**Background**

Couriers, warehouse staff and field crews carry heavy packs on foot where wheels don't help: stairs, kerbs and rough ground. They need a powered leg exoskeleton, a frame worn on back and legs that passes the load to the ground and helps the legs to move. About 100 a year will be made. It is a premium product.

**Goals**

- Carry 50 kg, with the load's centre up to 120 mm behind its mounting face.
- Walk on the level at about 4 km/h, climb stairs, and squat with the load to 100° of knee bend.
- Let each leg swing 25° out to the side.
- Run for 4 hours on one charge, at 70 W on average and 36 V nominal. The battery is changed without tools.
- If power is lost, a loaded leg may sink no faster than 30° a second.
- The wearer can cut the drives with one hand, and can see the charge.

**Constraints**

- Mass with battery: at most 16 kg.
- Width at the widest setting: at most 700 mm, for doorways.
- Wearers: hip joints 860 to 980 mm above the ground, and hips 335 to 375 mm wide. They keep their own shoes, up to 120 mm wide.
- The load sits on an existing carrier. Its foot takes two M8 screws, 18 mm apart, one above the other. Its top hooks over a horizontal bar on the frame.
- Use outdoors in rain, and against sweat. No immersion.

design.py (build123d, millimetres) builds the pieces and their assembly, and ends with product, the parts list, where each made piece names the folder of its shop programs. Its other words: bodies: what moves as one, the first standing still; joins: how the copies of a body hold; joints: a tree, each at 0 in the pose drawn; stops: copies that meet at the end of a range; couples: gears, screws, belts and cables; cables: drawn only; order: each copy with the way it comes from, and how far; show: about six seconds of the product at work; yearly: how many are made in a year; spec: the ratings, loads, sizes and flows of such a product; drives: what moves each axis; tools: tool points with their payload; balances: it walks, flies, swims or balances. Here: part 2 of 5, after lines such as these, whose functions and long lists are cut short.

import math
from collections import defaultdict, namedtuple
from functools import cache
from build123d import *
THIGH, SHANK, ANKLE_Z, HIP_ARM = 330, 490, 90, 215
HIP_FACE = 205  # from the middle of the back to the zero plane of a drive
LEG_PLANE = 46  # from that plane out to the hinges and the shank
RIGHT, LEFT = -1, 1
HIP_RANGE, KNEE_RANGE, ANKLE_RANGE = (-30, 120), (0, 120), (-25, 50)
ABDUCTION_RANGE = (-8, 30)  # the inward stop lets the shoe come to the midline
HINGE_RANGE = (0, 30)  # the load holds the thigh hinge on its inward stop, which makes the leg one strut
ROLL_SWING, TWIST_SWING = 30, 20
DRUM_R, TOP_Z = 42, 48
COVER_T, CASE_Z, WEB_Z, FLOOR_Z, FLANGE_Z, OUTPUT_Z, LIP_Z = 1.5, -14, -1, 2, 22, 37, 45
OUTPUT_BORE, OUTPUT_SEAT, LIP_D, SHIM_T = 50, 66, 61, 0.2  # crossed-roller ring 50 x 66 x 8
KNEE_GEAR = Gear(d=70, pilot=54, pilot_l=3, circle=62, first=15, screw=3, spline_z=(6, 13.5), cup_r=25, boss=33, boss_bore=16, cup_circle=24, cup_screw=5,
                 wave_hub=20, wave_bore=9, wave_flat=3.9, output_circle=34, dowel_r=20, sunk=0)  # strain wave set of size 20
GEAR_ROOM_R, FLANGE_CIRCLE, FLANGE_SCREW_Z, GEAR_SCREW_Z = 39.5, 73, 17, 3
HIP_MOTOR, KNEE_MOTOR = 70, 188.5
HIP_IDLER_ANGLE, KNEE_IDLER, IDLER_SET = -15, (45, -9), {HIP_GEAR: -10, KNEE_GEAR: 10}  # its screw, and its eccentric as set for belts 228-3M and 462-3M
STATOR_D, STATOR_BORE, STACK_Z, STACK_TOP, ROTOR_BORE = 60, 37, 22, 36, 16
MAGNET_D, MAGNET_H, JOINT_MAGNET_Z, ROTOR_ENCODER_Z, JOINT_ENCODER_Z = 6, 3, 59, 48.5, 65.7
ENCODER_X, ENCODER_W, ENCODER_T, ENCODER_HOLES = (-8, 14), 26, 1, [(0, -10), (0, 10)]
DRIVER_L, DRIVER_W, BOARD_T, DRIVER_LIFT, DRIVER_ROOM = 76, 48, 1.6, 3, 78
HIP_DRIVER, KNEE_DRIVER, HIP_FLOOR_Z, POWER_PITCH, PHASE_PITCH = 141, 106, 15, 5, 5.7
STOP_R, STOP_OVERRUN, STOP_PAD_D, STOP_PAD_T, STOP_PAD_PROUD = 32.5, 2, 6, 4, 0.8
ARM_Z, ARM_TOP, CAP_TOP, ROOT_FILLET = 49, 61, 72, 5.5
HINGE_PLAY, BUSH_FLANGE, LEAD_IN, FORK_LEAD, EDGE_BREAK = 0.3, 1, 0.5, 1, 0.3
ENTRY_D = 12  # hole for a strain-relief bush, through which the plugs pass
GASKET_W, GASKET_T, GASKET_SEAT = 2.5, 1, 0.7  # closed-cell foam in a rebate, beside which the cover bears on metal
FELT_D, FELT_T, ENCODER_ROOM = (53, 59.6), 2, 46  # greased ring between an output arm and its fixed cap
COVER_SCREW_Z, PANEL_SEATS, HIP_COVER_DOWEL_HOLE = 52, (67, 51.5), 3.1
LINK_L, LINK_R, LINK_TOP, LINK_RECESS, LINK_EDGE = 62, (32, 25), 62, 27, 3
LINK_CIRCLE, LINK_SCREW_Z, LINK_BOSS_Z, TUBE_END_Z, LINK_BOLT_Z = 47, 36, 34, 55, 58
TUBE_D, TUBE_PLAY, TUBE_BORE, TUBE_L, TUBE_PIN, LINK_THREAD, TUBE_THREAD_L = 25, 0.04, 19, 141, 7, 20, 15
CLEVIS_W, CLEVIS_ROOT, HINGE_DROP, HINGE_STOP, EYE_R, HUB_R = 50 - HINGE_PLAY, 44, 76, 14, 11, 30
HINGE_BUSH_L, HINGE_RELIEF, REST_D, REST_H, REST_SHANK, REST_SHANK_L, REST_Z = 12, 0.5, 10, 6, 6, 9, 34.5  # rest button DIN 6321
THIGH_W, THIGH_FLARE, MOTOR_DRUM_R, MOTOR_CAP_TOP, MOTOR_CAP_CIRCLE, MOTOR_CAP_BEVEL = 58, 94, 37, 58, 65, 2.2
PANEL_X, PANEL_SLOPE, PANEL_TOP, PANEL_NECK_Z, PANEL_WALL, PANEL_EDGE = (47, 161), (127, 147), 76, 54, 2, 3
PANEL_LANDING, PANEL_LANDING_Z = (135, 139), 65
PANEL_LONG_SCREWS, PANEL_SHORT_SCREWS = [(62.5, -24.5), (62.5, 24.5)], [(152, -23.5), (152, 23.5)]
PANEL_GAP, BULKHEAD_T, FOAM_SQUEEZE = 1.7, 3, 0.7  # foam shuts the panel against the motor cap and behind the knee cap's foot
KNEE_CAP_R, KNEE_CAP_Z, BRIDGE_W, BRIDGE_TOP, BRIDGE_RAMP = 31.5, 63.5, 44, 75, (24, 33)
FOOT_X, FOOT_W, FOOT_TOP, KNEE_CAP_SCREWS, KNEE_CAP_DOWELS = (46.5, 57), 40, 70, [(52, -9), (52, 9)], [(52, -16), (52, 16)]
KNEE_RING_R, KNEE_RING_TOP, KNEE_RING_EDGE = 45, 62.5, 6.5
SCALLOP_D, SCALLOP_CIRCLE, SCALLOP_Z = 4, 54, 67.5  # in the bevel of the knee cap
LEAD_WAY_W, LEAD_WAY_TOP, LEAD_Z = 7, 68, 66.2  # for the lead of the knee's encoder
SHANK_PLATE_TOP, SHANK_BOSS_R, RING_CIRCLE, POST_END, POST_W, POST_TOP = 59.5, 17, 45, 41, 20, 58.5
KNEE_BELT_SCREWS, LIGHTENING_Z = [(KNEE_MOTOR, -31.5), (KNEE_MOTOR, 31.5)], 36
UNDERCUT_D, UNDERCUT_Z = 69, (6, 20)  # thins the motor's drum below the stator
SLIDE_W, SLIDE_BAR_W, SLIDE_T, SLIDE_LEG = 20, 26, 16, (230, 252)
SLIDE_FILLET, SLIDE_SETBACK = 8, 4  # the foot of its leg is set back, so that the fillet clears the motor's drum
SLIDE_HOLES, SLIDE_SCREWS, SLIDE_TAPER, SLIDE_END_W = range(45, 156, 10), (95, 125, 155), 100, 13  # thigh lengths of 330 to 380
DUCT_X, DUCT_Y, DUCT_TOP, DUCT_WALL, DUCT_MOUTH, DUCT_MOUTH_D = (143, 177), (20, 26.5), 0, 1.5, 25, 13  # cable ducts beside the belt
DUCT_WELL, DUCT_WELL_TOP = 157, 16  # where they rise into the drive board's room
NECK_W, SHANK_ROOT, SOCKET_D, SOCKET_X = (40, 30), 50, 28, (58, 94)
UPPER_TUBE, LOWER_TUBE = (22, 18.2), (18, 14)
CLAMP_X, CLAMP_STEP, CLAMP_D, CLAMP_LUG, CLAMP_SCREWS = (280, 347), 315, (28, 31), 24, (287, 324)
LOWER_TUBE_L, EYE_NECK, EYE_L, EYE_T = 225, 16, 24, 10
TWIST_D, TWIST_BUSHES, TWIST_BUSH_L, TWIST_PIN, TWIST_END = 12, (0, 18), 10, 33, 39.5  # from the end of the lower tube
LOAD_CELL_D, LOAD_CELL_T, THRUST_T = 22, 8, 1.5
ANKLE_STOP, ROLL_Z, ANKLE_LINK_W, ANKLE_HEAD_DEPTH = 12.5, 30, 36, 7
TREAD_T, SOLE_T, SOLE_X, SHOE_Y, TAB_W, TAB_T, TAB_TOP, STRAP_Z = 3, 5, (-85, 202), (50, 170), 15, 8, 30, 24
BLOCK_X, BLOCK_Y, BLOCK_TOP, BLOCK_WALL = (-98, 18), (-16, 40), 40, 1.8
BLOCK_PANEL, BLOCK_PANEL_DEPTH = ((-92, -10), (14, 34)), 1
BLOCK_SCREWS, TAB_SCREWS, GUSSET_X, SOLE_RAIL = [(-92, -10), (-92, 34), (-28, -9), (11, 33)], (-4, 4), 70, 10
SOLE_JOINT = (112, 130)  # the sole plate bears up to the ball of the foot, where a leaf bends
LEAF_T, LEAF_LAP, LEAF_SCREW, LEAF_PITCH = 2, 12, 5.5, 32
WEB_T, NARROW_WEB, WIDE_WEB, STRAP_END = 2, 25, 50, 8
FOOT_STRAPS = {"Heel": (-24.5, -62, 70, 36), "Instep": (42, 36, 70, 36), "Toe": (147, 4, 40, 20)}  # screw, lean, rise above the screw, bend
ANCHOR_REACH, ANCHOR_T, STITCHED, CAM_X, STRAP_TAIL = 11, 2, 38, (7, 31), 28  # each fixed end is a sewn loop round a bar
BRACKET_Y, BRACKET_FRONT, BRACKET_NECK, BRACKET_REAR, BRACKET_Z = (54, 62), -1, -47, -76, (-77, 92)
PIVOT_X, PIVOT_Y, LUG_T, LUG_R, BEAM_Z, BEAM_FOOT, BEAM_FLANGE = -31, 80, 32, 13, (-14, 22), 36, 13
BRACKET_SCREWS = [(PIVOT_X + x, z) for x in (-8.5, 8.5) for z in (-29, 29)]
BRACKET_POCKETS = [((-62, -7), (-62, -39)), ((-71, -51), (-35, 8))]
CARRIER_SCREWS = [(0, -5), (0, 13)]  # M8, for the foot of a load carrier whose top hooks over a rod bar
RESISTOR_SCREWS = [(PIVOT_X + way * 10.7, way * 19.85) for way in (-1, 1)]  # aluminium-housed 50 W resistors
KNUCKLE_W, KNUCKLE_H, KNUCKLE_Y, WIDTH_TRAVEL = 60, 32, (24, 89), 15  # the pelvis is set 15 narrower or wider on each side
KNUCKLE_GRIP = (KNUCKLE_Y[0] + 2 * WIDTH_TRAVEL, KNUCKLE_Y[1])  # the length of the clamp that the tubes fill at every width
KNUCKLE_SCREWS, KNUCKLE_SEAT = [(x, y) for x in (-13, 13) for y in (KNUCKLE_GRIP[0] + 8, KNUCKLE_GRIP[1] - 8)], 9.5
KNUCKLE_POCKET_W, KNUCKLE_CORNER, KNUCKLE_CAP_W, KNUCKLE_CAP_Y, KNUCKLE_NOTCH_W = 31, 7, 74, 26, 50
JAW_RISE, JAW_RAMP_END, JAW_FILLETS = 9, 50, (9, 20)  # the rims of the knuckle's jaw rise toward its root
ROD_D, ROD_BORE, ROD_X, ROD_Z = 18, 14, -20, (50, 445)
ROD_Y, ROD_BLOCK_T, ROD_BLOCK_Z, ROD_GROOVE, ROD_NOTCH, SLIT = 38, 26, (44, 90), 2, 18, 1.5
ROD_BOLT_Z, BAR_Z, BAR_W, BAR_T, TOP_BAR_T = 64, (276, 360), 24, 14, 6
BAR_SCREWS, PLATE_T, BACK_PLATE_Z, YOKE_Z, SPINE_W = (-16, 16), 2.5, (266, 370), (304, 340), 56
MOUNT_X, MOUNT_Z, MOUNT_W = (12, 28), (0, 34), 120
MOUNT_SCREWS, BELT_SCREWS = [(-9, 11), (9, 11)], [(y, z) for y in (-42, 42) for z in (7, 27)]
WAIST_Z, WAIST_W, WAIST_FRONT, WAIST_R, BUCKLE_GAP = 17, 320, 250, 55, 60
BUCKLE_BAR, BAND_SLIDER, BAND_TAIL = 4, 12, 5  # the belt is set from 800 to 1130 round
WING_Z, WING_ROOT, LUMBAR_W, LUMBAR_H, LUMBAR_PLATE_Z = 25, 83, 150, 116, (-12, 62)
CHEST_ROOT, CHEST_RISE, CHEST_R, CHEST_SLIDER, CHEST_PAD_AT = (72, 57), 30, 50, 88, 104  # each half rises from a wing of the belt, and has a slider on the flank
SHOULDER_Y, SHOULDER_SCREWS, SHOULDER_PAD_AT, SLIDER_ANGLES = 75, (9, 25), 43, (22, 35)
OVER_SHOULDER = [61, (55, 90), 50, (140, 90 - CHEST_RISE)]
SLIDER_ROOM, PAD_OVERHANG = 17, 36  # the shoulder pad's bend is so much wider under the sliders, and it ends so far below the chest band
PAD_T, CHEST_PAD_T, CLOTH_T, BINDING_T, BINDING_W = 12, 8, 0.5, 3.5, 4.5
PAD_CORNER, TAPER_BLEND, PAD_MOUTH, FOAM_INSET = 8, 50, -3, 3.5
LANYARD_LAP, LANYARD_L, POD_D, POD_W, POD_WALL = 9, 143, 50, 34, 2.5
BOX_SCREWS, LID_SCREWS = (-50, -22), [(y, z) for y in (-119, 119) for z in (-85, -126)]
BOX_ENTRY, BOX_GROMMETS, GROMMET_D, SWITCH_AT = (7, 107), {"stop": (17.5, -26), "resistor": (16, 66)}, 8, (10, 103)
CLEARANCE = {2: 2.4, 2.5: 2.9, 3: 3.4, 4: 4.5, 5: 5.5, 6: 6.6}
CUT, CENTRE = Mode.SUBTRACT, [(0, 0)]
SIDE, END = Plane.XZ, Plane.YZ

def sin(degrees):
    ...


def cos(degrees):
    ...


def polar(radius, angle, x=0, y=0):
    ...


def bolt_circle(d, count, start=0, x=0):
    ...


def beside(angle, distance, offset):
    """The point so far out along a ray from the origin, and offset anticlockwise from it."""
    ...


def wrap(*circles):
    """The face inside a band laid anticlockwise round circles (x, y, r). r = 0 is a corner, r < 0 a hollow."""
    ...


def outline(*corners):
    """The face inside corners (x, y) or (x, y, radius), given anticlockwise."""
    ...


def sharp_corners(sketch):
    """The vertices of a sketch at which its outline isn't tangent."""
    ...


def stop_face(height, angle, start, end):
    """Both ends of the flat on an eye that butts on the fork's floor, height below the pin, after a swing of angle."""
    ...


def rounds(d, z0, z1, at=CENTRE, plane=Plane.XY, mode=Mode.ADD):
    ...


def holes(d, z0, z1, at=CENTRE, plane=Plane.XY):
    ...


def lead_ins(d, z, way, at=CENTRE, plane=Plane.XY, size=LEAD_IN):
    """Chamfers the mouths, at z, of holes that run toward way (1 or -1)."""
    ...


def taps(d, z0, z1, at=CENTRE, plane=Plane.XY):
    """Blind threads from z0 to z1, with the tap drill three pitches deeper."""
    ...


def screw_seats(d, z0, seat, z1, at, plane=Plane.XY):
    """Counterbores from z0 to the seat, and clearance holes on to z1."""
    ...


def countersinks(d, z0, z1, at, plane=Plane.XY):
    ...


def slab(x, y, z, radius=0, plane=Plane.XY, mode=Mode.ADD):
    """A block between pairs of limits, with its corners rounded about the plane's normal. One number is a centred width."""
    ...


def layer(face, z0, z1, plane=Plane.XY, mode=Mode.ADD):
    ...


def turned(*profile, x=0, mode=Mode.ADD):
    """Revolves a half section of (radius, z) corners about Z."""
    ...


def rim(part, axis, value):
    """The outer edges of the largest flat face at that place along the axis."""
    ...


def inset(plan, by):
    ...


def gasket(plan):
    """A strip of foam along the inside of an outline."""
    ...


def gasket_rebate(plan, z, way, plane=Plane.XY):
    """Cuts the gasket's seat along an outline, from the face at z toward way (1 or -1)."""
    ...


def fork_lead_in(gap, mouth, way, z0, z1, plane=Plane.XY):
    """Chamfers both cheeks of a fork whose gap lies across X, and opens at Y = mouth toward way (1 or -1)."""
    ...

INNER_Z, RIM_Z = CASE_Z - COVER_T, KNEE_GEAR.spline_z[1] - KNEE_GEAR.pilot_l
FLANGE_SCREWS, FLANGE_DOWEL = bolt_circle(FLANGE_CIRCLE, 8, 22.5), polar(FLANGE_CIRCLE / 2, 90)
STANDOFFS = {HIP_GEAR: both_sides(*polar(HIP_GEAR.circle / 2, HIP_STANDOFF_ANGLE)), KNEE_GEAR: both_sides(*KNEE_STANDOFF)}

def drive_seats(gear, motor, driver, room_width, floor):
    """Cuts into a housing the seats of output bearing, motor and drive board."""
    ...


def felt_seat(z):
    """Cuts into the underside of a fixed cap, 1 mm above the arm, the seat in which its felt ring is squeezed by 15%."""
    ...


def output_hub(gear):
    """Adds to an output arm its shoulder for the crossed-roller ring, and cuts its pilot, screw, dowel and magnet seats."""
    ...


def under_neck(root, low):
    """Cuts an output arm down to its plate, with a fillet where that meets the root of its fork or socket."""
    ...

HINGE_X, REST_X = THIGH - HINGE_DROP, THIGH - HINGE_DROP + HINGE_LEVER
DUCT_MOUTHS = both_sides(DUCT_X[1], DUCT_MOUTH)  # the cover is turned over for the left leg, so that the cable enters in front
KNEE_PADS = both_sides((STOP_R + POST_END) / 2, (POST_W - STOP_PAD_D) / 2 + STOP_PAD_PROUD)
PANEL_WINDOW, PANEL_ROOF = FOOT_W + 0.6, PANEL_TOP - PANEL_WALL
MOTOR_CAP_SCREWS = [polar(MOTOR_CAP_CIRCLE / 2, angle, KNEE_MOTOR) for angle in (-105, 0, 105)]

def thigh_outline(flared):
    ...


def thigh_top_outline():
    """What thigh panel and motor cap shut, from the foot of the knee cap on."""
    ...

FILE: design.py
@cache
def make_thigh_housing():
    room, case_w, blend = THIGH_W / 2 - 3, THIGH_W / 2 - GASKET_W, 60 + GASKET_W
    with BuildPart() as housing:
        layer(thigh_outline(flared=True), CASE_Z, FLOOR_Z)
        layer(thigh_outline(flared=False), FLOOR_Z, TOP_Z)
        slab((STOP_R, POST_END), POST_W, (TOP_Z, POST_TOP), 0.5)  # end stop, which the shank arm meets with its whole face
        holes(STOP_PAD_D, POST_TOP - STOP_PAD_T, POST_TOP, KNEE_PADS)
        gasket_rebate(thigh_outline(flared=True), CASE_Z, 1)
        with BuildSketch(Plane.XY.offset(CASE_Z)) as case:  # belt case, round a land for the slide and the walls of the ducts
            add(wrap((0, 0, GEAR_ROOM_R), (THIGH_FLARE, -case_w - blend, -blend), (KNEE_MOTOR, 0, case_w), (THIGH_FLARE, case_w + blend, -blend)))
            with Locations((KNEE_MOTOR, 0)):
                Circle(MOTOR_DRUM_R - GASKET_W)
            with Locations((SLIDE_SCREWS[1], 0)):
                SlotCenterToCenter(SLIDE_SCREWS[2] - SLIDE_SCREWS[0], 14, mode=CUT)
            for way in (1, -1):
                wall, start, end = DUCT_Y[0] - DUCT_WALL, DUCT_X[0] - DUCT_WALL, KNEE_BELT_SCREWS[0][0] + 4
                corners = [(start, wall, 4), (DUCT_X[1] - 8, wall, 12), (DUCT_X[1] + 3, wall - 2, 7), (end, DUCT_MOUTH + 2, 4), (end, THIGH_W), (start, THIGH_W)]
                add(outline(*[(x, way * y, *rest) for x, y, *rest in corners][::way]), mode=CUT)
            fillet(sharp_corners(case.sketch_local), 3.2)
        extrude(amount=WEB_Z - CASE_Z, mode=CUT)
        half = [(KNEE_DRIVER - DRIVER_ROOM / 2 - 2, room, 6.2), (DRUM_R - 8, room, 6.2)]  # a pocket between gear and board, round the idler's thread
        boss = KNEE_IDLER[0] + 5
        layer(outline((boss, -room, 6.2), (half[0][0], -room, 6.2), *half, (DRUM_R, 4, 6.2), (boss, KNEE_IDLER[1] + 2, 5)), WEB_Z, LIGHTENING_Z, mode=CUT)
        taps(5, WEB_Z, WEB_Z + 7.6, [KNEE_IDLER])
        holes(2 * GEAR_ROOM_R, WEB_Z, FLANGE_Z)
        lead_ins(OUTPUT_SEAT, FLANGE_Z, 1)
        taps(3, FLANGE_Z, FLANGE_Z + 8, FLANGE_SCREWS)
        holes(2.98, FLANGE_Z, FLANGE_Z + 4, [FLANGE_DOWEL])
        for way in (1, -1):  # ducts from the cover to the drive board, walled off from the belt
            lane = tuple(way * y for y in DUCT_Y)
            slab(DUCT_X, lane, (CASE_Z, DUCT_TOP), 3.1, mode=CUT)
            slab((DUCT_X[0], DUCT_WELL), lane, (DUCT_TOP, DUCT_WELL_TOP), 3.1, mode=CUT)
        holes(DUCT_MOUTH_D, CASE_Z, DUCT_TOP, DUCT_MOUTHS)
        drive_seats(KNEE_GEAR, KNEE_MOTOR, KNEE_DRIVER, 2 * room, FLOOR_Z)
        holes(UNDERCUT_D, *UNDERCUT_Z, [(KNEE_MOTOR, 0)])
        half = [(KNEE_MOTOR - UNDERCUT_D / 2 - 1.2, room - 8.5, 6.5), (KNEE_DRIVER + DRIVER_ROOM / 2, room, 6.5), (KNEE_DRIVER, room)]
        layer(outline(*half, *[(x, -y, *rest) for x, y, *rest in half[::-1]]), FLOOR_Z + DRIVER_LIFT, TOP_Z, mode=CUT)
        taps(3, TOP_Z, TOP_Z - 7.5, KNEE_CAP_SCREWS + PANEL_SHORT_SCREWS + PANEL_LONG_SCREWS)
        holes(2.98, TOP_Z, TOP_Z - 4, KNEE_CAP_DOWELS)
        taps(2, TOP_Z, TOP_Z - 5, MOTOR_CAP_SCREWS)
        taps(3, CASE_Z, CASE_Z + 6, KNEE_BELT_SCREWS)
        holes(6, CASE_Z, FLOOR_Z, [(x, 0) for x in SLIDE_SCREWS[:2]])
        taps(6, CASE_Z, CASE_Z + 14, [(SLIDE_SCREWS[2], 0)])
    return housing.part


@cache
def make_thigh_belt_cover_blank():
    with BuildPart() as cover:
        layer(thigh_outline(flared=True), 0, COVER_T)
        holes(CLEARANCE[3], 0, COVER_T, STANDOFFS[KNEE_GEAR] + KNEE_BELT_SCREWS)
        holes(CLEARANCE[6], 0, COVER_T, [(x, 0) for x in SLIDE_SCREWS])
        for d, at in zip((ENTRY_D, GROMMET_D), DUCT_MOUTHS):
            holes(d, 0, COVER_T, [at])
    return cover.part


def make_thigh_belt_cover():
    with BuildPart() as cover:
        add(make_thigh_belt_cover_blank())
        chamfer([edge for z in (0, COVER_T) for edge in rim(cover, Axis.Z, z)], EDGE_BREAK)
    return cover.part


@cache
def make_thigh_belt_gasket():
    return gasket(thigh_outline(flared=True))


@cache
def make_thigh_panel_gasket():
    return gasket(thigh_top_outline())


@cache
def make_thigh_panel():
    (start, end), (crest, foot), room, window = PANEL_X, PANEL_SLOPE, THIGH_W / 2 - GASKET_W, PANEL_WINDOW / 2
    with BuildPart() as panel:
        with BuildSketch(SIDE):
            landing = [(PANEL_LANDING[1], PANEL_LANDING_Z, 3.2), (PANEL_LANDING[0], PANEL_LANDING_Z, 3.2)]
            add(outline((start, TOP_Z), (end, TOP_Z), (end, PANEL_NECK_Z), (foot, PANEL_NECK_Z, 3.2), *landing, (crest, PANEL_TOP, 3.2), (start, PANEL_TOP, 4)))
        extrude(amount=THIGH_W / 2, both=True)
        fillet([edge for y in (-1, 1) for edge in rim(panel, Axis.Y, y * THIGH_W / 2) if edge.center().Z > TOP_Z + 1 and edge.center().X < end - 0.1], PANEL_EDGE)
        holes(2 * (MOTOR_DRUM_R + PANEL_GAP), TOP_Z, PANEL_TOP, [(KNEE_MOTOR, 0)])
        gasket_rebate(thigh_top_outline(), TOP_Z, 1)
        with BuildSketch(Plane.XY.offset(TOP_Z)):  # the hollow, less the screw bosses
            boss = PANEL_LONG_SCREWS[0][0] + 4.5
            half = [(start + 3, -window, 4.2), (boss, -window, 2), (boss, -room, 4.2), (crest - 1.5, -room, 4.2)]
            add(outline(*half, *[(x, -y, r) for x, y, r in half[::-1]]))
        extrude(amount=PANEL_ROOF - TOP_Z, mode=CUT)
        for x, z in ((PANEL_LANDING[1] - 1.5, PANEL_LANDING_Z), (foot, PANEL_NECK_Z)):
            slab((crest - 12, x), 2 * room, (TOP_Z, z - PANEL_WALL - 0.5), 4.2, mode=CUT)
        slab((start, start + 8), 2 * window, (TOP_Z, FOOT_TOP + 0.3), mode=CUT)
        screw_seats(3, PANEL_TOP, PANEL_SEATS[0], TOP_Z, PANEL_LONG_SCREWS)
        screw_seats(3, PANEL_TOP, PANEL_SEATS[1], TOP_Z, PANEL_SHORT_SCREWS)
    return panel.part


@cache
def make_panel_bulkhead():
    """Stuck on the back of the knee cap's foot. X runs across the thigh, Y outward."""
    with BuildPart() as bulkhead:
        slab(PANEL_WINDOW + 2 * FOAM_SQUEEZE, (TOP_Z, PANEL_ROOF + FOAM_SQUEEZE), (0, BULKHEAD_T))
        holes(2.4, 0, BULKHEAD_T, [(0, LEAD_Z)])
    return bulkhead.part


@cache
def make_motor_cap_seal():
    with BuildPart() as seal:
        with BuildSketch():
            Circle(MOTOR_DRUM_R + PANEL_GAP + FOAM_SQUEEZE)
            Circle(MOTOR_DRUM_R, mode=CUT)
            with Locations((-MOTOR_DRUM_R, 0)):
                Rectangle(MOTOR_DRUM_R, THIGH_W - 1, mode=Mode.INTERSECT)
        extrude(amount=PANEL_NECK_Z - TOP_Z - GASKET_T)
    return seal.part


@cache
def make_motor_cap():
    room, roof, land = STATOR_D / 2, MOTOR_CAP_TOP - PANEL_WALL, MOTOR_DRUM_R - GASKET_W
    with BuildPart() as cap:
        turned((room, TOP_Z), (land, TOP_Z), (land, TOP_Z + GASKET_SEAT), (MOTOR_DRUM_R, TOP_Z + GASKET_SEAT), (MOTOR_DRUM_R, MOTOR_CAP_TOP - MOTOR_CAP_BEVEL),
               (MOTOR_DRUM_R - MOTOR_CAP_BEVEL, MOTOR_CAP_TOP), (0, MOTOR_CAP_TOP), (0, roof), (room, roof, 0.5))
        screw_seats(2, MOTOR_CAP_TOP, MOTOR_CAP_TOP - 2.2, TOP_Z, [(x - KNEE_MOTOR, y) for x, y in MOTOR_CAP_SCREWS])
    return cap.part


@cache
def make_knee_cap():
    (heel, tail), (ramp_foot, ramp_top) = FOOT_X, BRIDGE_RAMP
    with BuildPart() as cap:
        with BuildSketch(Plane.XY.offset(KNEE_CAP_Z)) as keyhole:
            Circle(KNEE_CAP_R)
            with Locations((heel / 2, 0)):
                Rectangle(heel, BRIDGE_W)
            fillet(sharp_corners(keyhole.sketch_local).filter_by(lambda v: v.X < heel - 1), 4.5)
        extrude(amount=BRIDGE_TOP - KNEE_CAP_Z)
        chamfer(rim(cap, Axis.Z, BRIDGE_TOP).filter_by(Axis.Y, reverse=True), BRIDGE_TOP - KNEE_CAP_Z - 1)
        layer(outline((-40, CAP_TOP), (ramp_foot, CAP_TOP, 5), (ramp_top + 3, BRIDGE_TOP + 1), (-40, BRIDGE_TOP + 1)), -40, 40, SIDE, CUT)
        slab(FOOT_X, FOOT_W, (TOP_Z, FOOT_TOP))
        holes(SCALLOP_D, SCALLOP_Z, BRIDGE_TOP, bolt_circle(SCALLOP_CIRCLE, 4, 45))
        felt_seat(KNEE_CAP_Z)
        holes(ENCODER_ROOM, KNEE_CAP_Z, LEAD_WAY_TOP)  # room for the encoder, round its two bosses, and way for its lead
        rounds(5.5, JOINT_ENCODER_Z, LEAD_WAY_TOP, ENCODER_HOLES)
        slab((15, tail), LEAD_WAY_W, (TOP_Z, LEAD_WAY_TOP), mode=CUT)
        taps(2, JOINT_ENCODER_Z, JOINT_ENCODER_Z + 3.6, ENCODER_HOLES)
        screw_seats(3, FOOT_TOP, COVER_SCREW_Z, TOP_Z, KNEE_CAP_SCREWS)
        holes(3.03, TOP_Z, TOP_Z + 4.5, KNEE_CAP_DOWELS)  # they hold the encoder on the axis
    return cap.part


@cache
def make_thigh_slide():
    """Its tail reaches under the clevis, and bears the leg's sideways moment on a hardened button."""
    (near, far), end, back = SLIDE_LEG, SLIDE_HOLES[0] - 8, INNER_Z - SLIDE_T
    nose, seat, tip = HINGE_X + HINGE_STOP - HINGE_RELIEF, REST_Z - REST_H, REST_X + REST_D / 2 + 1
    (e, f), (g, h) = stop_face(HINGE_STOP, HINGE_RANGE[1], 2, 5)
    pin = [(HINGE_X, LEG_PLANE)]
    with BuildPart() as slide:
        with BuildSketch(SIDE):
            tail = [(far, seat - 21, 10), (tip, seat - 9, 3), (tip, seat), (nose, seat, 4.2), (nose, LEG_PLANE - 4)]
            add(outline((end, back, 2), (far, back, 20), *tail, (HINGE_X + e, LEG_PLANE + f), (HINGE_X + g, LEG_PLANE + h), (near, LEG_PLANE + h, 10), (near, seat),
                        (near + SLIDE_SETBACK, INNER_Z, SLIDE_FILLET), (end, INNER_Z)))
        extrude(amount=SLIDE_BAR_W / 2, both=True)
        for way in (1, -1):
            slab((near, THIGH), (way * SLIDE_W / 2, way * SLIDE_BAR_W / 2), (WEB_Z, ARM_TOP), mode=CUT)
            layer(outline(*[(end, way * SLIDE_END_W / 2), (SLIDE_TAPER, way * SLIDE_BAR_W / 2), (end, way * SLIDE_BAR_W / 2)][::way]), back, INNER_Z, mode=CUT)
        holes(10, -SLIDE_W / 2, SLIDE_W / 2, pin, SIDE)  # ISO 7379 shoulder screw 10 x 50, which a set screw locks
        for way in (1, -1):
            lead_ins(10, -way * SLIDE_W / 2, way, pin, SIDE)
        holes(5, LEG_PLANE, ARM_TOP, [(HINGE_X, 0)])
        holes(REST_SHANK - 0.02, WEB_Z, seat, [(REST_X, 0)])  # rest button DIN 6321 10 x 6
        holes(6.2, back, INNER_Z, [(x, 0) for x in SLIDE_HOLES])
    return slide.part


# ---------------------------------------------------------------- shank and foot

TUBE_START = EYE_L + THRUST_T + LOAD_CELL_T
ANKLE_GAP = EYE_T + 2 * BUSH_FLANGE + HINGE_PLAY
ANKLE_HEAD = ANKLE_LINK_W / 2 - ANKLE_HEAD_DEPTH


def shank_arm(side):
    """The thigh's post meets its lug with the knee straight, and the flank of its neck with the knee fully bent."""
    (root, mouth), low, reach = SOCKET_X, LEG_PLANE - NECK_W[1] / 2, (HUB_R - 4, POST_END - 0.5)
    with BuildPart() as arm:
        with BuildSketch(Plane.XY.offset(low)) as plate:
            Circle(HUB_R)
            half = [*[beside(KNEE_RANGE[1] + STOP_OVERRUN, t, POST_W / 2) for t in reach], (-SHANK_ROOT, NECK_W[0] / 2), (-root, NECK_W[1] / 2)]
            add(outline(*half, *[(x, -y) for x, y in half[::-1]]))
            straight = KNEE_RANGE[0] - STOP_OVERRUN
            add(outline(polar(reach[0], -55), polar(reach[1] + 1, -32), *[beside(straight, t, -POST_W / 2) for t in reach[::-1]]))
            fillet(sharp_corners(plate.sketch_local).filter_by(lambda v: math.hypot(v.X, v.Y) < HUB_R + 0.1), 2.7)
        extrude(amount=SHANK_PLATE_TOP - low)
        under_neck(SHANK_ROOT, low)
        rounds(2 * SHANK_BOSS_R - 0.1, SHANK_PLATE_TOP, ARM_TOP)
        slab((-root, -SHANK_ROOT), NECK_W[1], (SHANK_PLATE_TOP, ARM_TOP))
        rounds(SOCKET_D, -root, -mouth, [(0, LEG_PLANE)], END)
        holes(UPPER_TUBE[0] + 0.2, -root, -mouth, [(0, LEG_PLANE)], END)
        lead_ins(UPPER_TUBE[0] + 0.2, -mouth, 1, [(0, LEG_PLANE)], END)
        output_hub(KNEE_GEAR)
        taps(3, SHANK_PLATE_TOP, SHANK_PLATE_TOP - 4.5, bolt_circle(RING_CIRCLE, 4))
        if side == LEFT:
            mirror(about=SIDE, mode=Mode.REPLACE)
    return arm.part


@cache
def make_right_shank_arm():
    return shank_arm(RIGHT)


@cache
def make_left_shank_arm():
    return shank_arm(LEFT)


@cache
def make_knee_ring_blank():
    low, skirt = ARM_Z + 0.5, DRUM_R + 0.5
    with BuildPart() as ring:
        turned((SHANK_BOSS_R, SHANK_PLATE_TOP), (skirt, SHANK_PLATE_TOP), (skirt, low), (KNEE_RING_R, low), (KNEE_RING_R, KNEE_RING_TOP, KNEE_RING_EDGE), (SHANK_BOSS_R, KNEE_RING_TOP))
    return ring.part


@cache
def make_knee_ring():
    with BuildPart() as ring:
        add(make_knee_ring_blank())
        slab((-KNEE_RING_R, 0), NECK_W[0] + 19, (ARM_Z, SHANK_PLATE_TOP), mode=CUT)
        countersinks(3, KNEE_RING_TOP, SHANK_PLATE_TOP, bolt_circle(RING_CIRCLE, 4))
    return ring.part


CLAMP_SCREW_X, CLAMP_LUG_W, CLAMP_SEAT = CLAMP_LUG - 6, 14, 5


@cache
def make_shank_clamp():
    """Z runs down the shank from the knee, X forward."""
    (top, bottom), collar = CLAMP_X, CLAMP_SCREWS[1] - 7
    screws = [(CLAMP_SCREW_X, z) for z in CLAMP_SCREWS]
    with BuildPart() as clamp:
        for d, z0, z1 in ((CLAMP_D[0], top, collar), (CLAMP_D[1], collar, collar + 14)):
            with BuildSketch(Plane.XY.offset(z0)) as section:
                Circle(d / 2)
                with Locations((CLAMP_LUG / 2, 0)):
                    Rectangle(CLAMP_LUG, CLAMP_LUG_W)
                fillet(sharp_corners(section.sketch_local).filter_by(lambda v: v.X < CLAMP_LUG - 1), 7.5)
            extrude(amount=z1 - z0)
        slab((CLAMP_D[0] / 2, CLAMP_LUG + 9), (top + 14, collar), 40, 4.5, SIDE, CUT)
        rounds(CLAMP_D[1], collar + 14, bottom)
        chamfer(rim(clamp, Axis.Z, bottom), 1.5)
        holes(UPPER_TUBE[0] + 0.05, top, CLAMP_STEP)
        holes(LOWER_TUBE[0] + 0.05, CLAMP_STEP, bottom)
        lead_ins(UPPER_TUBE[0] + 0.05, top, 1)
        lead_ins(LOWER_TUBE[0] + 0.05, bottom, -1)
        slab((0, CLAMP_LUG), SLIT, CLAMP_X, mode=CUT)
        screw_seats(5, CLAMP_D[1], CLAMP_SEAT, 0, screws, SIDE)
        holes(5, 0, -CLAMP_D[1], screws, SIDE)
    return clamp.part


def ankle_nose(forward, backward):
    """Corners of an eye whose nose, toward -Y, butts after a swing of forward (+X) or backward degrees."""
    (a, b), (c, d) = stop_face(ANKLE_STOP, forward, 2, 6)
    (e, f), (g, h) = stop_face(ANKLE_STOP, backward, 2, 6)
    x, y = polar(ANKLE_STOP - 0.6, (forward - backward) / 2 - 90)
    return [(-h, -g), (-f, -e), (x, y), (b, -a), (d, -c)]


def bush_seat(plane, at):
    holes(10, -EYE_T / 2, EYE_T / 2, at, plane)
    for way in (1, -1):
        lead_ins(10, -way * EYE_T / 2, way, at, plane, 0.3)

def ankle_pin_seat(plane, at):
    """ISO 7379 shoulder screw 8 x 20: head, shoulder and lead-in."""
    holes(13.5, ANKLE_HEAD, ANKLE_LINK_W / 2, at, plane)
    holes(8, ANKLE_HEAD, ANKLE_HEAD - 20, at, plane)
    lead_ins(8, ANKLE_HEAD, -1, at, plane, 0.3)


@cache
def make_ankle_stem():
    disc, stem, tip = LOAD_CELL_D / 2, TWIST_D / 2 - 0.02, TUBE_START + TWIST_END
    with BuildPart() as part:
        revolve(outline((EYE_NECK, 0), (tip, 0), (tip, stem - LEAD_IN), (tip - LEAD_IN, stem), (EYE_L, stem), (EYE_L, disc), (EYE_NECK, disc)), Axis.X)
    return part.part


@cache
def make_ankle_eye():
    """X runs up the shank from the pin, Y forward, Z along the pin. Its stem turns in the lower tube, as far as a slot lets that tube's cross pin."""
    half, stem, slot = LOWER_TUBE[0] / 2, TWIST_D / 2 - 0.02, TUBE_START + TWIST_PIN
    with BuildPart() as eye:
        with BuildSketch():
            nose = [(y, x) for x, y in ankle_nose(ANKLE_RANGE[1], -ANKLE_RANGE[0])]
            add(outline(*nose[::-1], (EYE_NECK, -half), (EYE_NECK, half)))
        extrude(amount=EYE_T / 2, both=True)
        add(make_ankle_stem())
        slab((slot - 2.3, slot + 2.3), 2 * stem * sin(TWIST_SWING + math.degrees(math.asin(2 / stem))), TWIST_D, 1.6, mode=CUT)
        bush_seat(Plane.XY, CENTRE)
    return eye.part


@cache
def make_ankle_link():
    shoulder, floor, pitch_pin = ROLL_Z + 26, ANKLE_Z - ANKLE_STOP, [(0, ANKLE_Z)]
    with BuildPart() as link:
        with BuildSketch(SIDE):
            add(wrap((-EYE_R, shoulder, 0), (EYE_R, shoulder, 0), (0, ANKLE_Z, EYE_R)))
        extrude(amount=ANKLE_LINK_W / 2, both=True)
        nose = [(x, ROLL_Z + y) for x, y in ankle_nose(ROLL_SWING, ROLL_SWING)]
        half = nose[-1][0]
        with BuildSketch(END):
            add(outline(*nose, (half, shoulder), (-half, shoulder)))
        extrude(amount=EYE_T / 2, both=True)
        for y in (-1, 1):
            flank = [(y * half, shoulder), (y * ANKLE_LINK_W / 2, shoulder), (y * ANKLE_LINK_W / 2, floor - 4)]
            layer(outline(*flank[::y]), -EYE_R, EYE_R, END, CUT)
        slab(3 * EYE_R, ANKLE_GAP, (floor, ANKLE_Z + EYE_R), mode=CUT)
        fork_lead_in(ANKLE_GAP, ANKLE_Z + EYE_R, 1, -EYE_R, EYE_R, END)
        ankle_pin_seat(SIDE, pitch_pin)
        holes(6, ANKLE_HEAD - 20, -ANKLE_LINK_W / 2, pitch_pin, SIDE)
        bush_seat(END, [(0, ROLL_Z)])
    return link.part


BLOCK_Z = TREAD_T + SOLE_T


def heel_block(side):
    (rear, front), (outer, inner), roof, wall = BLOCK_X, BLOCK_Y, BLOCK_TOP - BLOCK_WALL, BLOCK_WALL
    strap, boss, cheek, panel = FOOT_STRAPS["Heel"][0], 11, -ANKLE_GAP / 2 - 3, outer + BLOCK_PANEL_DEPTH - 0.3
    with BuildPart() as block:
        slab(BLOCK_X, BLOCK_Y, (BLOCK_Z, BLOCK_TOP), 5)
        slab(ANKLE_GAP, (outer - 10, 26), (ROLL_Z - ANKLE_STOP, BLOCK_TOP), 4.5, mode=CUT)
        chamfer(rim(block, Axis.Z, BLOCK_TOP), FORK_LEAD)
        chamfer(rim(block, Axis.Z, BLOCK_Z), 0.5)
        with BuildSketch(Plane.XY.offset(BLOCK_Z)):  # the hollow, less the bosses of pin and screws
            add(outline((rear + boss, panel + wall, 5.2), (strap - 9, panel + wall, 5.2), (strap - 9, 8, 4), (cheek, 8, 5.2), (cheek, inner - boss, 5.2),
                        (strap - 6, inner - boss, 2), (strap - 6, inner - wall, 5.2), (rear + boss, inner - wall, 5.2), (rear + boss, inner - boss, 3),
                        (rear + wall, inner - boss, 5.2), (rear + wall, outer + boss, 5.2), (rear + boss, outer + boss, 3)))
        extrude(amount=roof - BLOCK_Z, mode=CUT)
        for start, flank in ((strap + 1.5, panel + wall), (2 * strap, -3)):  # under the pin's thread and beside the fork
            slab((start, cheek), (flank, inner / 2), (BLOCK_Z, ROLL_Z - 7), 5.2, mode=CUT)
        slab((-boss, ANKLE_GAP / 2), (inner - wall - 9, inner - wall), (BLOCK_Z, ROLL_Z), 4.2, mode=CUT)
        slab(*BLOCK_PANEL, (-outer - BLOCK_PANEL_DEPTH, -outer), 3.2, SIDE, CUT)
        ankle_pin_seat(END, [(0, ROLL_Z)])
        taps(6, ANKLE_HEAD - 20, ANKLE_HEAD - 32.5, [(0, ROLL_Z)], END)
        taps(4, BLOCK_Z, BLOCK_Z + 9, BLOCK_SCREWS)
        taps(4, -inner, 6.5 - inner, [(strap, STRAP_Z)], SIDE)
        if side == LEFT:
            mirror(about=SIDE, mode=Mode.REPLACE)
    return block.part


@cache
def make_right_heel_block():
    return heel_block(RIGHT)


@cache
def make_left_heel_block():
    return heel_block(LEFT)


SOLE_Y, TOE_R = (SHOE_Y[0] - TAB_T, SHOE_Y[1] + TAB_T), 38
SOLE_TABS = [(x, way) for name, (x, *_) in FOOT_STRAPS.items() for way in (-1, 1) if (name, way) != ("Heel", -1)]
HEEL_TABS, TOE_TABS = SOLE_TABS[:-2], SOLE_TABS[-2:]
LEAF_SCREWS = [[(x + way * LEAF_SCREW, sum(SHOE_Y) / 2 + k * LEAF_PITCH / 2) for k in (-3, -1, 1, 3)] for x, way in zip(SOLE_JOINT, (-1, 1))]


def sole_outline():
    heel, front, (outer, inner), (rear, nose), flank = SOLE_X[0], SOLE_JOINT[0], SOLE_Y, BLOCK_X, BLOCK_Y
    return outline((rear, flank[0], 5), (nose, flank[0], 5), (GUSSET_X, outer, 20), (front, outer, 8), (front, inner, 8), (heel, inner, 40), (heel, flank[1], 6.5), (rear, flank[1], 5))


def toe_outline():
    (rear, toe), (outer, inner) = (SOLE_JOINT[1], SOLE_X[1]), SOLE_Y
    return outline((rear, outer, 8), (toe, outer, TOE_R), (toe, inner, TOE_R), (rear, inner, 8))


def post_places(tabs):
    return [(x, SHOE_Y[way > 0] + way * TAB_T / 2) for x, way in tabs]


def post_screws(tabs):
    return [(x + offset, y) for x, y in post_places(tabs) for offset in TAB_SCREWS]


@cache
def make_strap_post():
    """A strap's anchor is screwed to its outside, so that only its smooth face meets the shoe."""
    with BuildPart() as post:
        slab(TAB_W, TAB_T, (BLOCK_Z, TAB_TOP))
        holes(4, -TAB_T / 2, TAB_T / 2, [(0, STRAP_Z)], SIDE)
        taps(3, BLOCK_Z, BLOCK_Z + 6.5, [(x, 0) for x in TAB_SCREWS])
    return post.part


def sole_windows(x, outer, corners):
    """Two windows beside the rail under the middle of the shoe; corners gives the radii of their far corners."""
    middle, inner = sum(SHOE_Y) / 2, SOLE_Y[1] - SOLE_RAIL
    for way, edge, (rear, front) in zip((-1, 1), (outer, inner), corners):
        near = middle + way * SOLE_RAIL / 2
        layer(outline(*[(x[0], near, 8), (x[1], near, 8), (x[1], edge, front), (x[0], edge, rear)][::way]), 0, BLOCK_Z, mode=CUT)


def heel_windows():
    sole_windows((SOLE_X[0] + SOLE_RAIL, -8), SHOE_Y[0] + 6, [(8, 12), (30, 12)])
    sole_windows((28, SOLE_JOINT[0] - SOLE_RAIL), SHOE_Y[0] + 22, [(16, 8), (12, 8)])
    slab((BLOCK_X[0] + 12, -36), (BLOCK_Y[0] + 7, BLOCK_Y[1] - 5), (0, BLOCK_Z), 8, mode=CUT)


def toe_windows():
    sole_windows((SOLE_JOINT[1] + SOLE_RAIL, SOLE_X[1] - 7), SOLE_Y[0] + SOLE_RAIL, [(8, TOE_R - 7)] * 2)


def sole_plate(side):
    """At heel rise, or with the block over a stair's edge, it carries the whole leg."""
    with BuildPart() as plate:
        layer(sole_outline(), TREAD_T, BLOCK_Z)
        countersinks(3, TREAD_T, BLOCK_Z, post_screws(HEEL_TABS))
        holes(CLEARANCE[4], TREAD_T, BLOCK_Z, BLOCK_SCREWS)
        holes(3, TREAD_T, BLOCK_Z, LEAF_SCREWS[0])
        heel_windows()
        if side == LEFT:
            mirror(about=SIDE, mode=Mode.REPLACE)
    return plate.part


@cache
def make_toe_plate():
    with BuildPart() as plate:
        layer(toe_outline(), TREAD_T, BLOCK_Z)
        countersinks(3, TREAD_T, BLOCK_Z, post_screws(TOE_TABS))
        holes(3, TREAD_T, BLOCK_Z, LEAF_SCREWS[1])
        toe_windows()
    return plate.part


@cache
def make_right_sole_plate():
    return sole_plate(RIGHT)


@cache
def make_left_sole_plate():
    return sole_plate(LEFT)


@cache
def make_tread():
    with BuildPart() as tread:
        layer(sole_outline(), 0, TREAD_T)
        holes(9, 0, TREAD_T, BLOCK_SCREWS)
        heel_windows()
    return tread.part


def make_toe_tread():
    with BuildPart() as tread:
        layer(toe_outline(), 0, TREAD_T)
        toe_windows()
    return tread.part


def make_toe_leaf():
    """Screwed to sole plate and toe plate, it is the hinge under the ball of the foot."""
    with BuildPart() as leaf:
        slab((SOLE_JOINT[0] - LEAF_LAP, SOLE_JOINT[1] + LEAF_LAP), (SHOE_Y[0] + 4, SHOE_Y[1] - 4), (BLOCK_Z, BLOCK_Z + LEAF_T), 5)
        countersinks(3, BLOCK_Z + LEAF_T, BLOCK_Z, sum(LEAF_SCREWS, []))
    return leaf.part


# ---------------------------------------------------------------- webbing


def path_length(path):
    return sum(step[0] * math.radians(abs(step[1])) if isinstance(step, tuple) else step for step in path)


def along(path, thickness, distance):
    """The place on a strap's middle line at that distance. A path lists straight lengths and bends (radius, angle), positive toward +Z."""
    place = Pos(0, 0, thickness / 2)
    for step in path:
        run = min(distance, path_length([step]))
        if isinstance(step, tuple):
            radius = math.copysign(*step)
            place *= Pos(0, 0, radius) * Rot(0, -math.degrees(run / radius), 0) * Pos(0, 0, -radius)
        else:
            place *= Pos(run, 0)
        distance -= run
    return place


def webbing(path, width, thickness, eyelets=()):
    """A strap along a path, with screw holes at (distance, offset)."""
    with BuildPart() as strap:
        with BuildSketch(SIDE):
            with BuildLine():
                flanks = [[], []]
                for flank, offset in zip(flanks, (-thickness / 2, thickness / 2)):
                    for k, step in enumerate(path):
                        places = [along(path, thickness, path_length(path[:k]) + share * path_length([step])) * Pos(0, 0, offset) for share in (0, 0.5, 1)]
                        points = [(place.position.X, place.position.Z) for place in places]
                        ThreePointArc(*points) if isinstance(step, tuple) else Line(points[0], points[2])
                        flank += points
                Line(flanks[0][0], flanks[1][0])
                Line(flanks[0][-1], flanks[1][-1])
            make_face()
        extrude(amount=width / 2, both=True)
        for distance, offset in eyelets:
            holes(CLEARANCE[4], -thickness, thickness, [(0, offset)], Plane(along(path, thickness, distance)))
    return strap.part


STRAP_SPAN, BACK_PLATE_X, LUMBAR_X = SOLE_Y[1] - SOLE_Y[0] + 2 * WEB_T, ROD_X + BAR_W / 2, MOUNT_X[1] + PLATE_T
HARNESS_BACK = BACK_PLATE_X + PLATE_T
FOLD_R, LAYER = (BUCKLE_BAR + WEB_T) / 2, WEB_T + 0.2
LOOP_ANGLE = 51  # brings the end of a loop down on to its strap
BAND_FLANK, BAND_FRONT = WAIST_FRONT - LUMBAR_X - WEB_T - 2 * WAIST_R, (WAIST_W - BUCKLE_GAP) / 2 - WAIST_R
TAIL_PATH = [BAND_TAIL, (WAIST_R + 2 * FOLD_R, -90), BAND_FRONT]
SHOULDER = Plane((HARNESS_BACK, 0, YOKE_Z[0]), (0, 0, 1), (1, 0, 0)).location  # where the shoulder straps start
CHEST = Pos(CHEST_ROOT[0], 0, CHEST_ROOT[1]) * Rot(0, -CHEST_RISE, 0)  # X up the chest band, which meets the shoulder straps squarely
CHEST_REACH, _, CHEST_DROP = (CHEST.inverse() * SHOULDER * along(OVER_SHOULDER, WEB_T, path_length(OVER_SHOULDER))).position
CHEST_FLANK, CHEST_FRONT = CHEST_REACH + WEB_T + 0.1 - CHEST_R, (WAIST_W - BUCKLE_GAP) / 2 - CHEST_R
SHOULDER_PATH = [*OVER_SHOULDER, CHEST_DROP + NARROW_WEB / 2]


def sewn_loop(straight, radius, way):
    """The path round a bar and back along the strap, which lies straight for so far and then bends. way is 1 for the inside of that bend, -1 for the outside."""
    lying = straight - 2 * FOLD_R * sin(LOOP_ANGLE) - WEB_T * cos(LOOP_ANGLE)
    loop, bend = [(FOLD_R, way * (180 + LOOP_ANGLE)), WEB_T, (FOLD_R, -way * LOOP_ANGLE)], radius - way * LAYER
    return [*loop, min(lying, STITCHED)] if lying > STITCHED - 5 else [*loop, lying, (bend, -math.degrees((STITCHED - 2.5 - lying) / bend)), 2.5]


def foot_strap(name, half):
    """Its path before the anchor's bar, and from there on. The outer half carries the buckle."""
    x, _, rise, radius = FOOT_STRAPS[name]
    leg, crown = rise - ANCHOR_REACH - radius + LAYER * (half == "inner"), STRAP_SPAN - WEB_T - 2 * radius
    anchored, to_bar = sewn_loop(leg, radius, 1 if (name, half) == ("Heel", "outer") else -1)[::-1], (crown - sum(CAM_X)) / 2
    if half == "inner":
        return anchored, [leg, (radius, 90), crown - to_bar + STRAP_TAIL]
    return anchored, [leg, (radius, 90), to_bar, *sewn_loop(to_bar, radius, 1)]


def waist_belt():
    """Each end doubles back round a bar of the buckle, and through a slider."""
    half = [*TAIL_PATH, (FOLD_R, -180), BAND_FRONT, (WAIST_R, 90), BAND_FLANK, (WAIST_R, 90)]
    path = [*half, WAIST_W - 2 * WAIST_R, *half[::-1]]
    return path, WIDE_WEB, WEB_T, [(path_length(path) / 2 + y, WAIST_Z - z) for y, z in BELT_SCREWS]


def chest_band():
    """One half: from the belt's wing to a bar of the buckle, and back through its slider."""
    back = [CHEST_FRONT, (CHEST_R + 2 * FOLD_R, -90), CHEST_FLANK - CHEST_SLIDER + STRAP_TAIL]
    return [CHEST_FLANK, (CHEST_R, 90), CHEST_FRONT, (FOLD_R, -180), *back], NARROW_WEB, WEB_T, []


def shoulder_strap():
    """It runs along its pad, turns round the chest band, and comes back up to its sliders, which set its length."""
    loop, jog_r, jog = FOLD_R + WEB_T + 0.1, 8, 40
    run = (2 * loop - LAYER - 2 * jog_r * (1 - cos(jog))) / sin(jog)
    above = SHOULDER_PATH[4] - NARROW_WEB - 2 * jog_r * sin(jog) - run * cos(jog)
    radius, angle = SHOULDER_PATH[3]
    back_up = [(loop, -180), NARROW_WEB, (jog_r, -jog), run, (jog_r, jog), above, (radius + LAYER, SLIDER_ANGLES[0] - 6 - angle)]
    return [*SHOULDER_PATH, *back_up, 5], NARROW_WEB, WEB_T, [(distance, 0) for distance in SHOULDER_SCREWS]


LANYARD_R = SHOULDER_PATH[3][0] + LAYER + WEB_T
STRAPS = {
    **{f"{name} strap, {half}": (sum(foot_strap(name, half), []), NARROW_WEB, WEB_T, []) for name in FOOT_STRAPS for half in ("outer", "inner")},
    "Waist belt": waist_belt(),
    "Chest band": chest_band(),
    "Shoulder strap": shoulder_strap(),
    "Lanyard": ([LANYARD_L, (LANYARD_R, LANYARD_LAP), 3], NARROW_WEB, WEB_T, [(STRAP_END, 0)]),
}


def make_outer_heel_strap():
    return webbing(*STRAPS["Heel strap, outer"])


def make_inner_heel_strap():
    return webbing(*STRAPS["Heel strap, inner"])


def make_outer_instep_strap():
    return webbing(*STRAPS["Instep strap, outer"])


def make_inner_instep_strap():
    return webbing(*STRAPS["Instep strap, inner"])


def make_outer_toe_strap():
    return webbing(*STRAPS["Toe strap, outer"])


def make_inner_toe_strap():
    return webbing(*STRAPS["Toe strap, inner"])


def make_waist_belt():
    return webbing(*STRAPS["Waist belt"])


def make_chest_band():
    return webbing(*STRAPS["Chest band"])


def make_shoulder_strap():
    return webbing(*STRAPS["Shoulder strap"])


def make_lanyard():
    return webbing(*STRAPS["Lanyard"])


# ---------------------------------------------------------------- padding

Pad = namedtuple("Pad", "path width tip taper foam")  # its middle line runs from its tip
PAD_DEPTH, CHEST_PAD_DEPTH = [(WEB_T + foam) / 2 + CLOTH_T for foam in (PAD_T, CHEST_PAD_T)]  # from the middle of the webbing to that of the pad


def shoulder_pad_path():
    rise, (back_r, back_angle), crest, (front_r, front_angle) = OVER_SHOULDER
    shorter = SLIDER_ROOM * math.tan(math.radians(front_angle / 2))
    return [CHEST_DROP + PAD_OVERHANG - shorter, (front_r - PAD_DEPTH + SLIDER_ROOM, front_angle), crest - shorter, (back_r - PAD_DEPTH, back_angle), rise - SHOULDER_PAD_AT]


PADS = {
    "Belt pad": Pad([BAND_FLANK, (WAIST_R - PAD_DEPTH, 90), WAIST_W / 2 - WAIST_R - WING_ROOT], width=108, tip=72, taper=70, foam=PAD_T),
    "Chest pad": Pad([CHEST_FLANK - CHEST_PAD_AT, (CHEST_R - CHEST_PAD_DEPTH, 55), 12], width=40, tip=30, taper=45, foam=CHEST_PAD_T),
    "Shoulder pad": Pad(shoulder_pad_path(), width=64, tip=44, taper=120, foam=PAD_T),
}
Cushion = namedtuple("Cushion", "plan foam hem screws")  # a flat pad, with room in its foam for the heads of screws


def back_pad_outline():
    """Broad across the shoulder blades, and narrow between the shoulder pads."""
    (low, top), wide, narrow = BACK_PLATE_Z, SHOULDER_Y - 18, SPINE_W / 2 + 6
    half = [(wide, low - 12, 22), (wide, YOKE_Z[1] - 18, 22), (narrow, YOKE_Z[1], 10), (narrow, top + 14, 22)]
    return outline(*half, *[(-y, *rest) for y, *rest in half[::-1]])


def oblong(x, y, radius):
    return outline((x[0], y[0], radius), (x[1], y[0], radius), (x[1], y[1], radius), (x[0], y[1], radius))


BAR_HOLES = [(y, z) for y in BAR_SCREWS for z in BAR_Z]
CUSHIONS = {
    "Back pad": Cushion(back_pad_outline(), PAD_T, 10, [(12, BAR_HOLES)]),
    "Lumbar pad": Cushion(oblong((-LUMBAR_W / 2, LUMBAR_W / 2), (WING_Z - LUMBAR_H / 2, WING_Z + LUMBAR_H / 2), 25), PAD_T, 15, [(11, BELT_SCREWS)]),
    "Hip pad": Cushion(wrap((12, 0, 32), (HIP_MOTOR - 12, 0, 28)), 6, 15, []),
    "Thigh pad": Cushion(oblong((166, 232), (-17, 17), 13), 5, 10, []),
}


def rounded(part, radius):
    """With a fillet wherever two faces meet at an angle."""
    normals = defaultdict(list)
    for face in part.faces():
        for edge in face.edges():
            normals[edge].append(face.normal_at(edge @ 0.5))
    return part.fillet(radius, [edge for edge, sides in normals.items() if sides[0].get_angle(sides[-1]) > 5])


def pad_outline(pad, grown):
    """A pad laid flat, from its tapered tip on, and grown all round."""
    half = [(0, pad.tip / 2, pad.tip / 2), (pad.taper, pad.width / 2, TAPER_BLEND), (path_length(pad.path), pad.width / 2, PAD_CORNER)]
    plan = outline(*[(x, -y, r) for x, y, r in half], *half[::-1])
    return inset(plan, -grown) if grown else plan


def pad_layer(pad, thickness, grown):
    """That outline, laid along the pad's path: its ends lie on the first and the last straight."""
    (first, *bends, last), length, plan = pad.path, path_length(pad.path), pad_outline(pad, grown)
    ends = []
    for at, keep in ((first, Keep.BOTTOM), (length - last, Keep.TOP)):
        with BuildPart() as end:
            layer(plan, -thickness / 2, thickness / 2)
            split(bisect_by=END.offset(at), keep=keep)
        ends.append(along(pad.path, 0, at) * Pos(-at, 0) * end.part)
    middle = Pos(first, 0, -thickness / 2) * webbing(bends, pad.width + 2 * grown, thickness)
    with BuildPart() as laid:
        add([*ends, middle])
    return laid.part


@cache
def pad_shape(name, grown=0):
    """A cushion with a bound edge: the inside of its sleeve or, grown by the cloth, the outside."""
    pad = PADS[name]
    cushion = rounded(pad_layer(pad, pad.foam + 2 * grown, grown), pad.foam / 2 - 0.5 + grown)
    binding = rounded(pad_layer(pad, BINDING_T + 2 * grown, BINDING_W + grown), BINDING_T / 2 - 0.5 + grown)
    return rounded(cushion + binding, 1.5 * CLOTH_T - grown)


def pad_sleeve(name):
    """Its last seam, at the tip, is closed over the foam."""
    outside, inside = pad_shape(name, CLOTH_T), pad_shape(name)
    with BuildPart() as cloth:
        add(outside)
        add(inside, mode=CUT)
        split(bisect_by=END.offset(PAD_MOUTH))
    return cloth.part


def pad_foam(name):
    return pad_layer(PADS[name], PADS[name].foam, -FOAM_INSET)


def cushion_shape(name, grown=0):
    """The inside of a flat pad's cover or, grown by the cloth, its outside."""
    plan, foam, *_ = CUSHIONS[name]
    low, high = CLOTH_T - grown, CLOTH_T + foam + grown
    with BuildPart() as cushion:
        layer(plan if grown else inset(plan, CLOTH_T), low, high)
        fillet(rim(cushion, Axis.Z, high), foam / 2 - 0.5 + grown)
        fillet(rim(cushion, Axis.Z, low), 1.5 + grown)
    return cushion.part


def cushion_cover(name):
    """It is turned under its foam all round."""
    outside, inside = cushion_shape(name, CLOTH_T), cushion_shape(name)
    with BuildPart() as cloth:
        add(outside)
        add(inside, mode=CUT)
        layer(inset(CUSHIONS[name].plan, CUSHIONS[name].hem), 0, CLOTH_T, mode=CUT)
    return cloth.part


def cushion_foam(name):
    plan, foam, _, screws = CUSHIONS[name]
    with BuildPart() as pad:
        layer(inset(plan, CLOTH_T + FOAM_INSET * foam / PAD_T), CLOTH_T, CLOTH_T + foam)
        for d, at in screws:
            holes(d, 0, CLOTH_T + foam, at)
    return pad.part


def make_belt_pad():
    return pad_foam("Belt pad")


def make_belt_pad_cover():
    return pad_sleeve("Belt pad")


def make_chest_pad():
    return pad_foam("Chest pad")


def make_chest_pad_cover():
    return pad_sleeve("Chest pad")


def make_shoulder_pad():
    return pad_foam("Shoulder pad")


def make_shoulder_pad_cover():
    return pad_sleeve("Shoulder pad")


def make_back_pad():
    return cushion_foam("Back pad")


def make_back_pad_cover():
    return cushion_cover("Back pad")


def make_lumbar_pad():
    return cushion_foam("Lumbar pad")


def make_lumbar_pad_cover():
    return cushion_cover("Lumbar pad")


def make_hip_pad():
    return cushion_foam("Hip pad")


def make_hip_pad_cover():
    return cushion_cover("Hip pad")


def make_thigh_pad():
    return cushion_foam("Thigh pad")


def make_thigh_pad_cover():
    return cushion_cover("Thigh pad")


# ---------------------------------------------------------------- back frame

LUG_X = (PIVOT_X - LUG_T / 2, PIVOT_X + LUG_T / 2)
ROD_BLOCK_X = (ROD_X - ROD_BLOCK_T / 2, ROD_X + ROD_BLOCK_T / 2)
RODS = [(ROD_X, side * ROD_Y) for side in (RIGHT, LEFT)]
KNUCKLE_GAP = LUG_T + 2 * BUSH_FLANGE + HINGE_PLAY
KNUCKLE_TUBES = [(x * LINK_L / 2, 0) for x in (-1, 1)]
ROD_BOLT_Y = BRACKET_Y[1] - 3
BOX_SCREW_Y = sum(BRACKET_Y) / 2
TUBE_PIN_Y = HIP_FACE + TUBE_END_Z - TUBE_L + TUBE_PIN - PIVOT_Y


def bracket(side):
    (inner, outer), (bottom, top) = BRACKET_Y, BRACKET_Z
    with BuildPart() as plate:
        with BuildSketch(SIDE.offset(inner)):
            add(outline((BRACKET_REAR + 15, bottom, 3), (BRACKET_FRONT, bottom, 3), (BRACKET_FRONT, top, 2), (BRACKET_NECK, top, 2), (BRACKET_NECK, 42, 10),
                        (BRACKET_REAR, 11, 8), (BRACKET_REAR, -50, 8)))
        extrude(amount=outer - inner)
        chamfer(rim(plate, Axis.Y, -outer), 0.8)
        slab((LUG_X[0] - 0.05, LUG_X[1] + 0.05), 2 * LUG_R + 8, BRACKET_Y, 3.5, SIDE, CUT)  # window for the lug
        slab((ROD_BLOCK_X[0] - 0.05, ROD_BLOCK_X[1] + 0.05), (ROD_BLOCK_Z[0] - 4, top + 5), (inner, inner + ROD_GROOVE), 3.5, SIDE, CUT)
        for pocket in BRACKET_POCKETS:
            slab(*pocket, (inner, outer - 2.5), 6.5, SIDE, CUT)
        countersinks(6, outer, inner, BRACKET_SCREWS, SIDE)
        screw_seats(6, outer, ROD_BOLT_Y, inner, [(ROD_X, ROD_BOLT_Z)], SIDE)
        taps(4, bottom, bottom + 10.2, [(x, -BOX_SCREW_Y) for x in BOX_SCREWS])
        if side == LEFT:
            mirror(about=SIDE, mode=Mode.REPLACE)
    return plate.part


@cache
def make_right_bracket():
    return bracket(RIGHT)


@cache
def make_left_bracket():
    return bracket(LEFT)


@cache
def make_crossmember():
    face, (low, high) = BRACKET_Y[0], BEAM_Z
    pivots, flange = [(side * PIVOT_Y, 0) for side in (RIGHT, LEFT)], face - BEAM_FLANGE
    with BuildPart() as beam:
        with BuildSketch(END.offset(LUG_X[0])):
            half = [(flange, low, 8), (flange, -BEAM_FOOT, 2), (face, -BEAM_FOOT), (face, BEAM_FOOT), (flange, BEAM_FOOT, 2), (flange, high, 8)]
            add(outline(*half, *[(-y, *rest) for y, *rest in half[::-1]]))
            SlotCenterToCenter(2 * PIVOT_Y, 2 * LUG_R)
            with Locations(*[(side * 31, (low + high) / 2) for side in (RIGHT, LEFT)]):
                RectangleRounded(32, 25, 7, mode=CUT)
        extrude(amount=LUG_T)
        holes(14, *LUG_X, pivots, END)
        for x, way in zip(LUG_X, (1, -1)):
            lead_ins(14, x, way, pivots, END)
        for side in (RIGHT, LEFT):
            holes(6, side * face, side * (flange - 4), BRACKET_SCREWS, SIDE)
        taps(5, LUG_X[1], LUG_X[1] - 11.2, MOUNT_SCREWS, END)
        taps(8, LUG_X[0], LUG_X[0] + 12, CARRIER_SCREWS, END)
        holes(3, low, 0, [(x, -y) for x, y in RESISTOR_SCREWS])
        holes(3, 0, high, RESISTOR_SCREWS)
        holes(14, *LUG_X, [(side * (face + 2), 0) for side in (RIGHT, LEFT)], END)
    return beam.part


def clamp_half(z0, z1, y0):
    """The blank of one jaw of the clamp for both cross tubes."""
    with BuildPart() as half:
        with BuildSketch(SIDE.offset(-KNUCKLE_Y[1])):
            SlotCenterToCenter(LINK_L, KNUCKLE_H)
            with Locations((0, (z0 + z1) / 2)):
                Rectangle(2 * LINK_L, abs(z1 - z0), mode=Mode.INTERSECT)
            with Locations(*KNUCKLE_TUBES):
                Circle(TUBE_D / 2, mode=CUT)
        extrude(amount=KNUCKLE_Y[1] - y0)
    return half.part


@cache
def make_knuckle():
    """X along the pin, Y outward, Z up. Its two flats butt on the bracket at the ends of abduction."""
    (step, mouth), half, floor, web = KNUCKLE_Y, KNUCKLE_H / 2, PIVOT_Y - BRACKET_Y[1], LUG_R + 3
    (a, b), (c, d) = stop_face(floor, ABDUCTION_RANGE[1], 3, (half - floor * sin(ABDUCTION_RANGE[1])) / cos(ABDUCTION_RANGE[1]))
    (e, f), (g, h) = stop_face(floor, -ABDUCTION_RANGE[0], 7, (half - floor * sin(-ABDUCTION_RANGE[0])) / cos(ABDUCTION_RANGE[0]))
    jaw = clamp_half(half, -half, step)
    with BuildPart() as knuckle:
        with BuildSketch(END):
            add(outline((-g, -h), (web, -half), (web, half), (-c, d), (-a, b), (1.5 - floor, 3), (-e, -f)))
        extrude(amount=KNUCKLE_W / 2, both=True)
        with BuildSketch(SIDE.offset(-step)):
            SlotCenterToCenter(LINK_L, KNUCKLE_H)
        extrude(amount=step - web)
        add(jaw)
        ramp = [(step, JAW_RISE, JAW_FILLETS[0]), (JAW_RAMP_END, -0.5, JAW_FILLETS[1])]
        layer(outline((step, KNUCKLE_H), *ramp, (mouth, -0.5), (mouth, KNUCKLE_H)), -LINK_L, LINK_L, END, CUT)
        slab(KNUCKLE_POCKET_W, (step, KNUCKLE_GRIP[0]), KNUCKLE_H, KNUCKLE_CORNER, mode=CUT)
        slab(KNUCKLE_GAP, (-2 * floor, web), KNUCKLE_H, 4.5, mode=CUT)
        fork_lead_in(KNUCKLE_GAP, -floor, -1, -half, half)
        holes(6, -half, 0, KNUCKLE_SCREWS)
        holes(12, -KNUCKLE_W / 2, KNUCKLE_W / 2, plane=END)  # ISO 7379 shoulder screw 12 x 60
        lead_ins(12, -KNUCKLE_W / 2, 1, plane=END)
    return knuckle.part
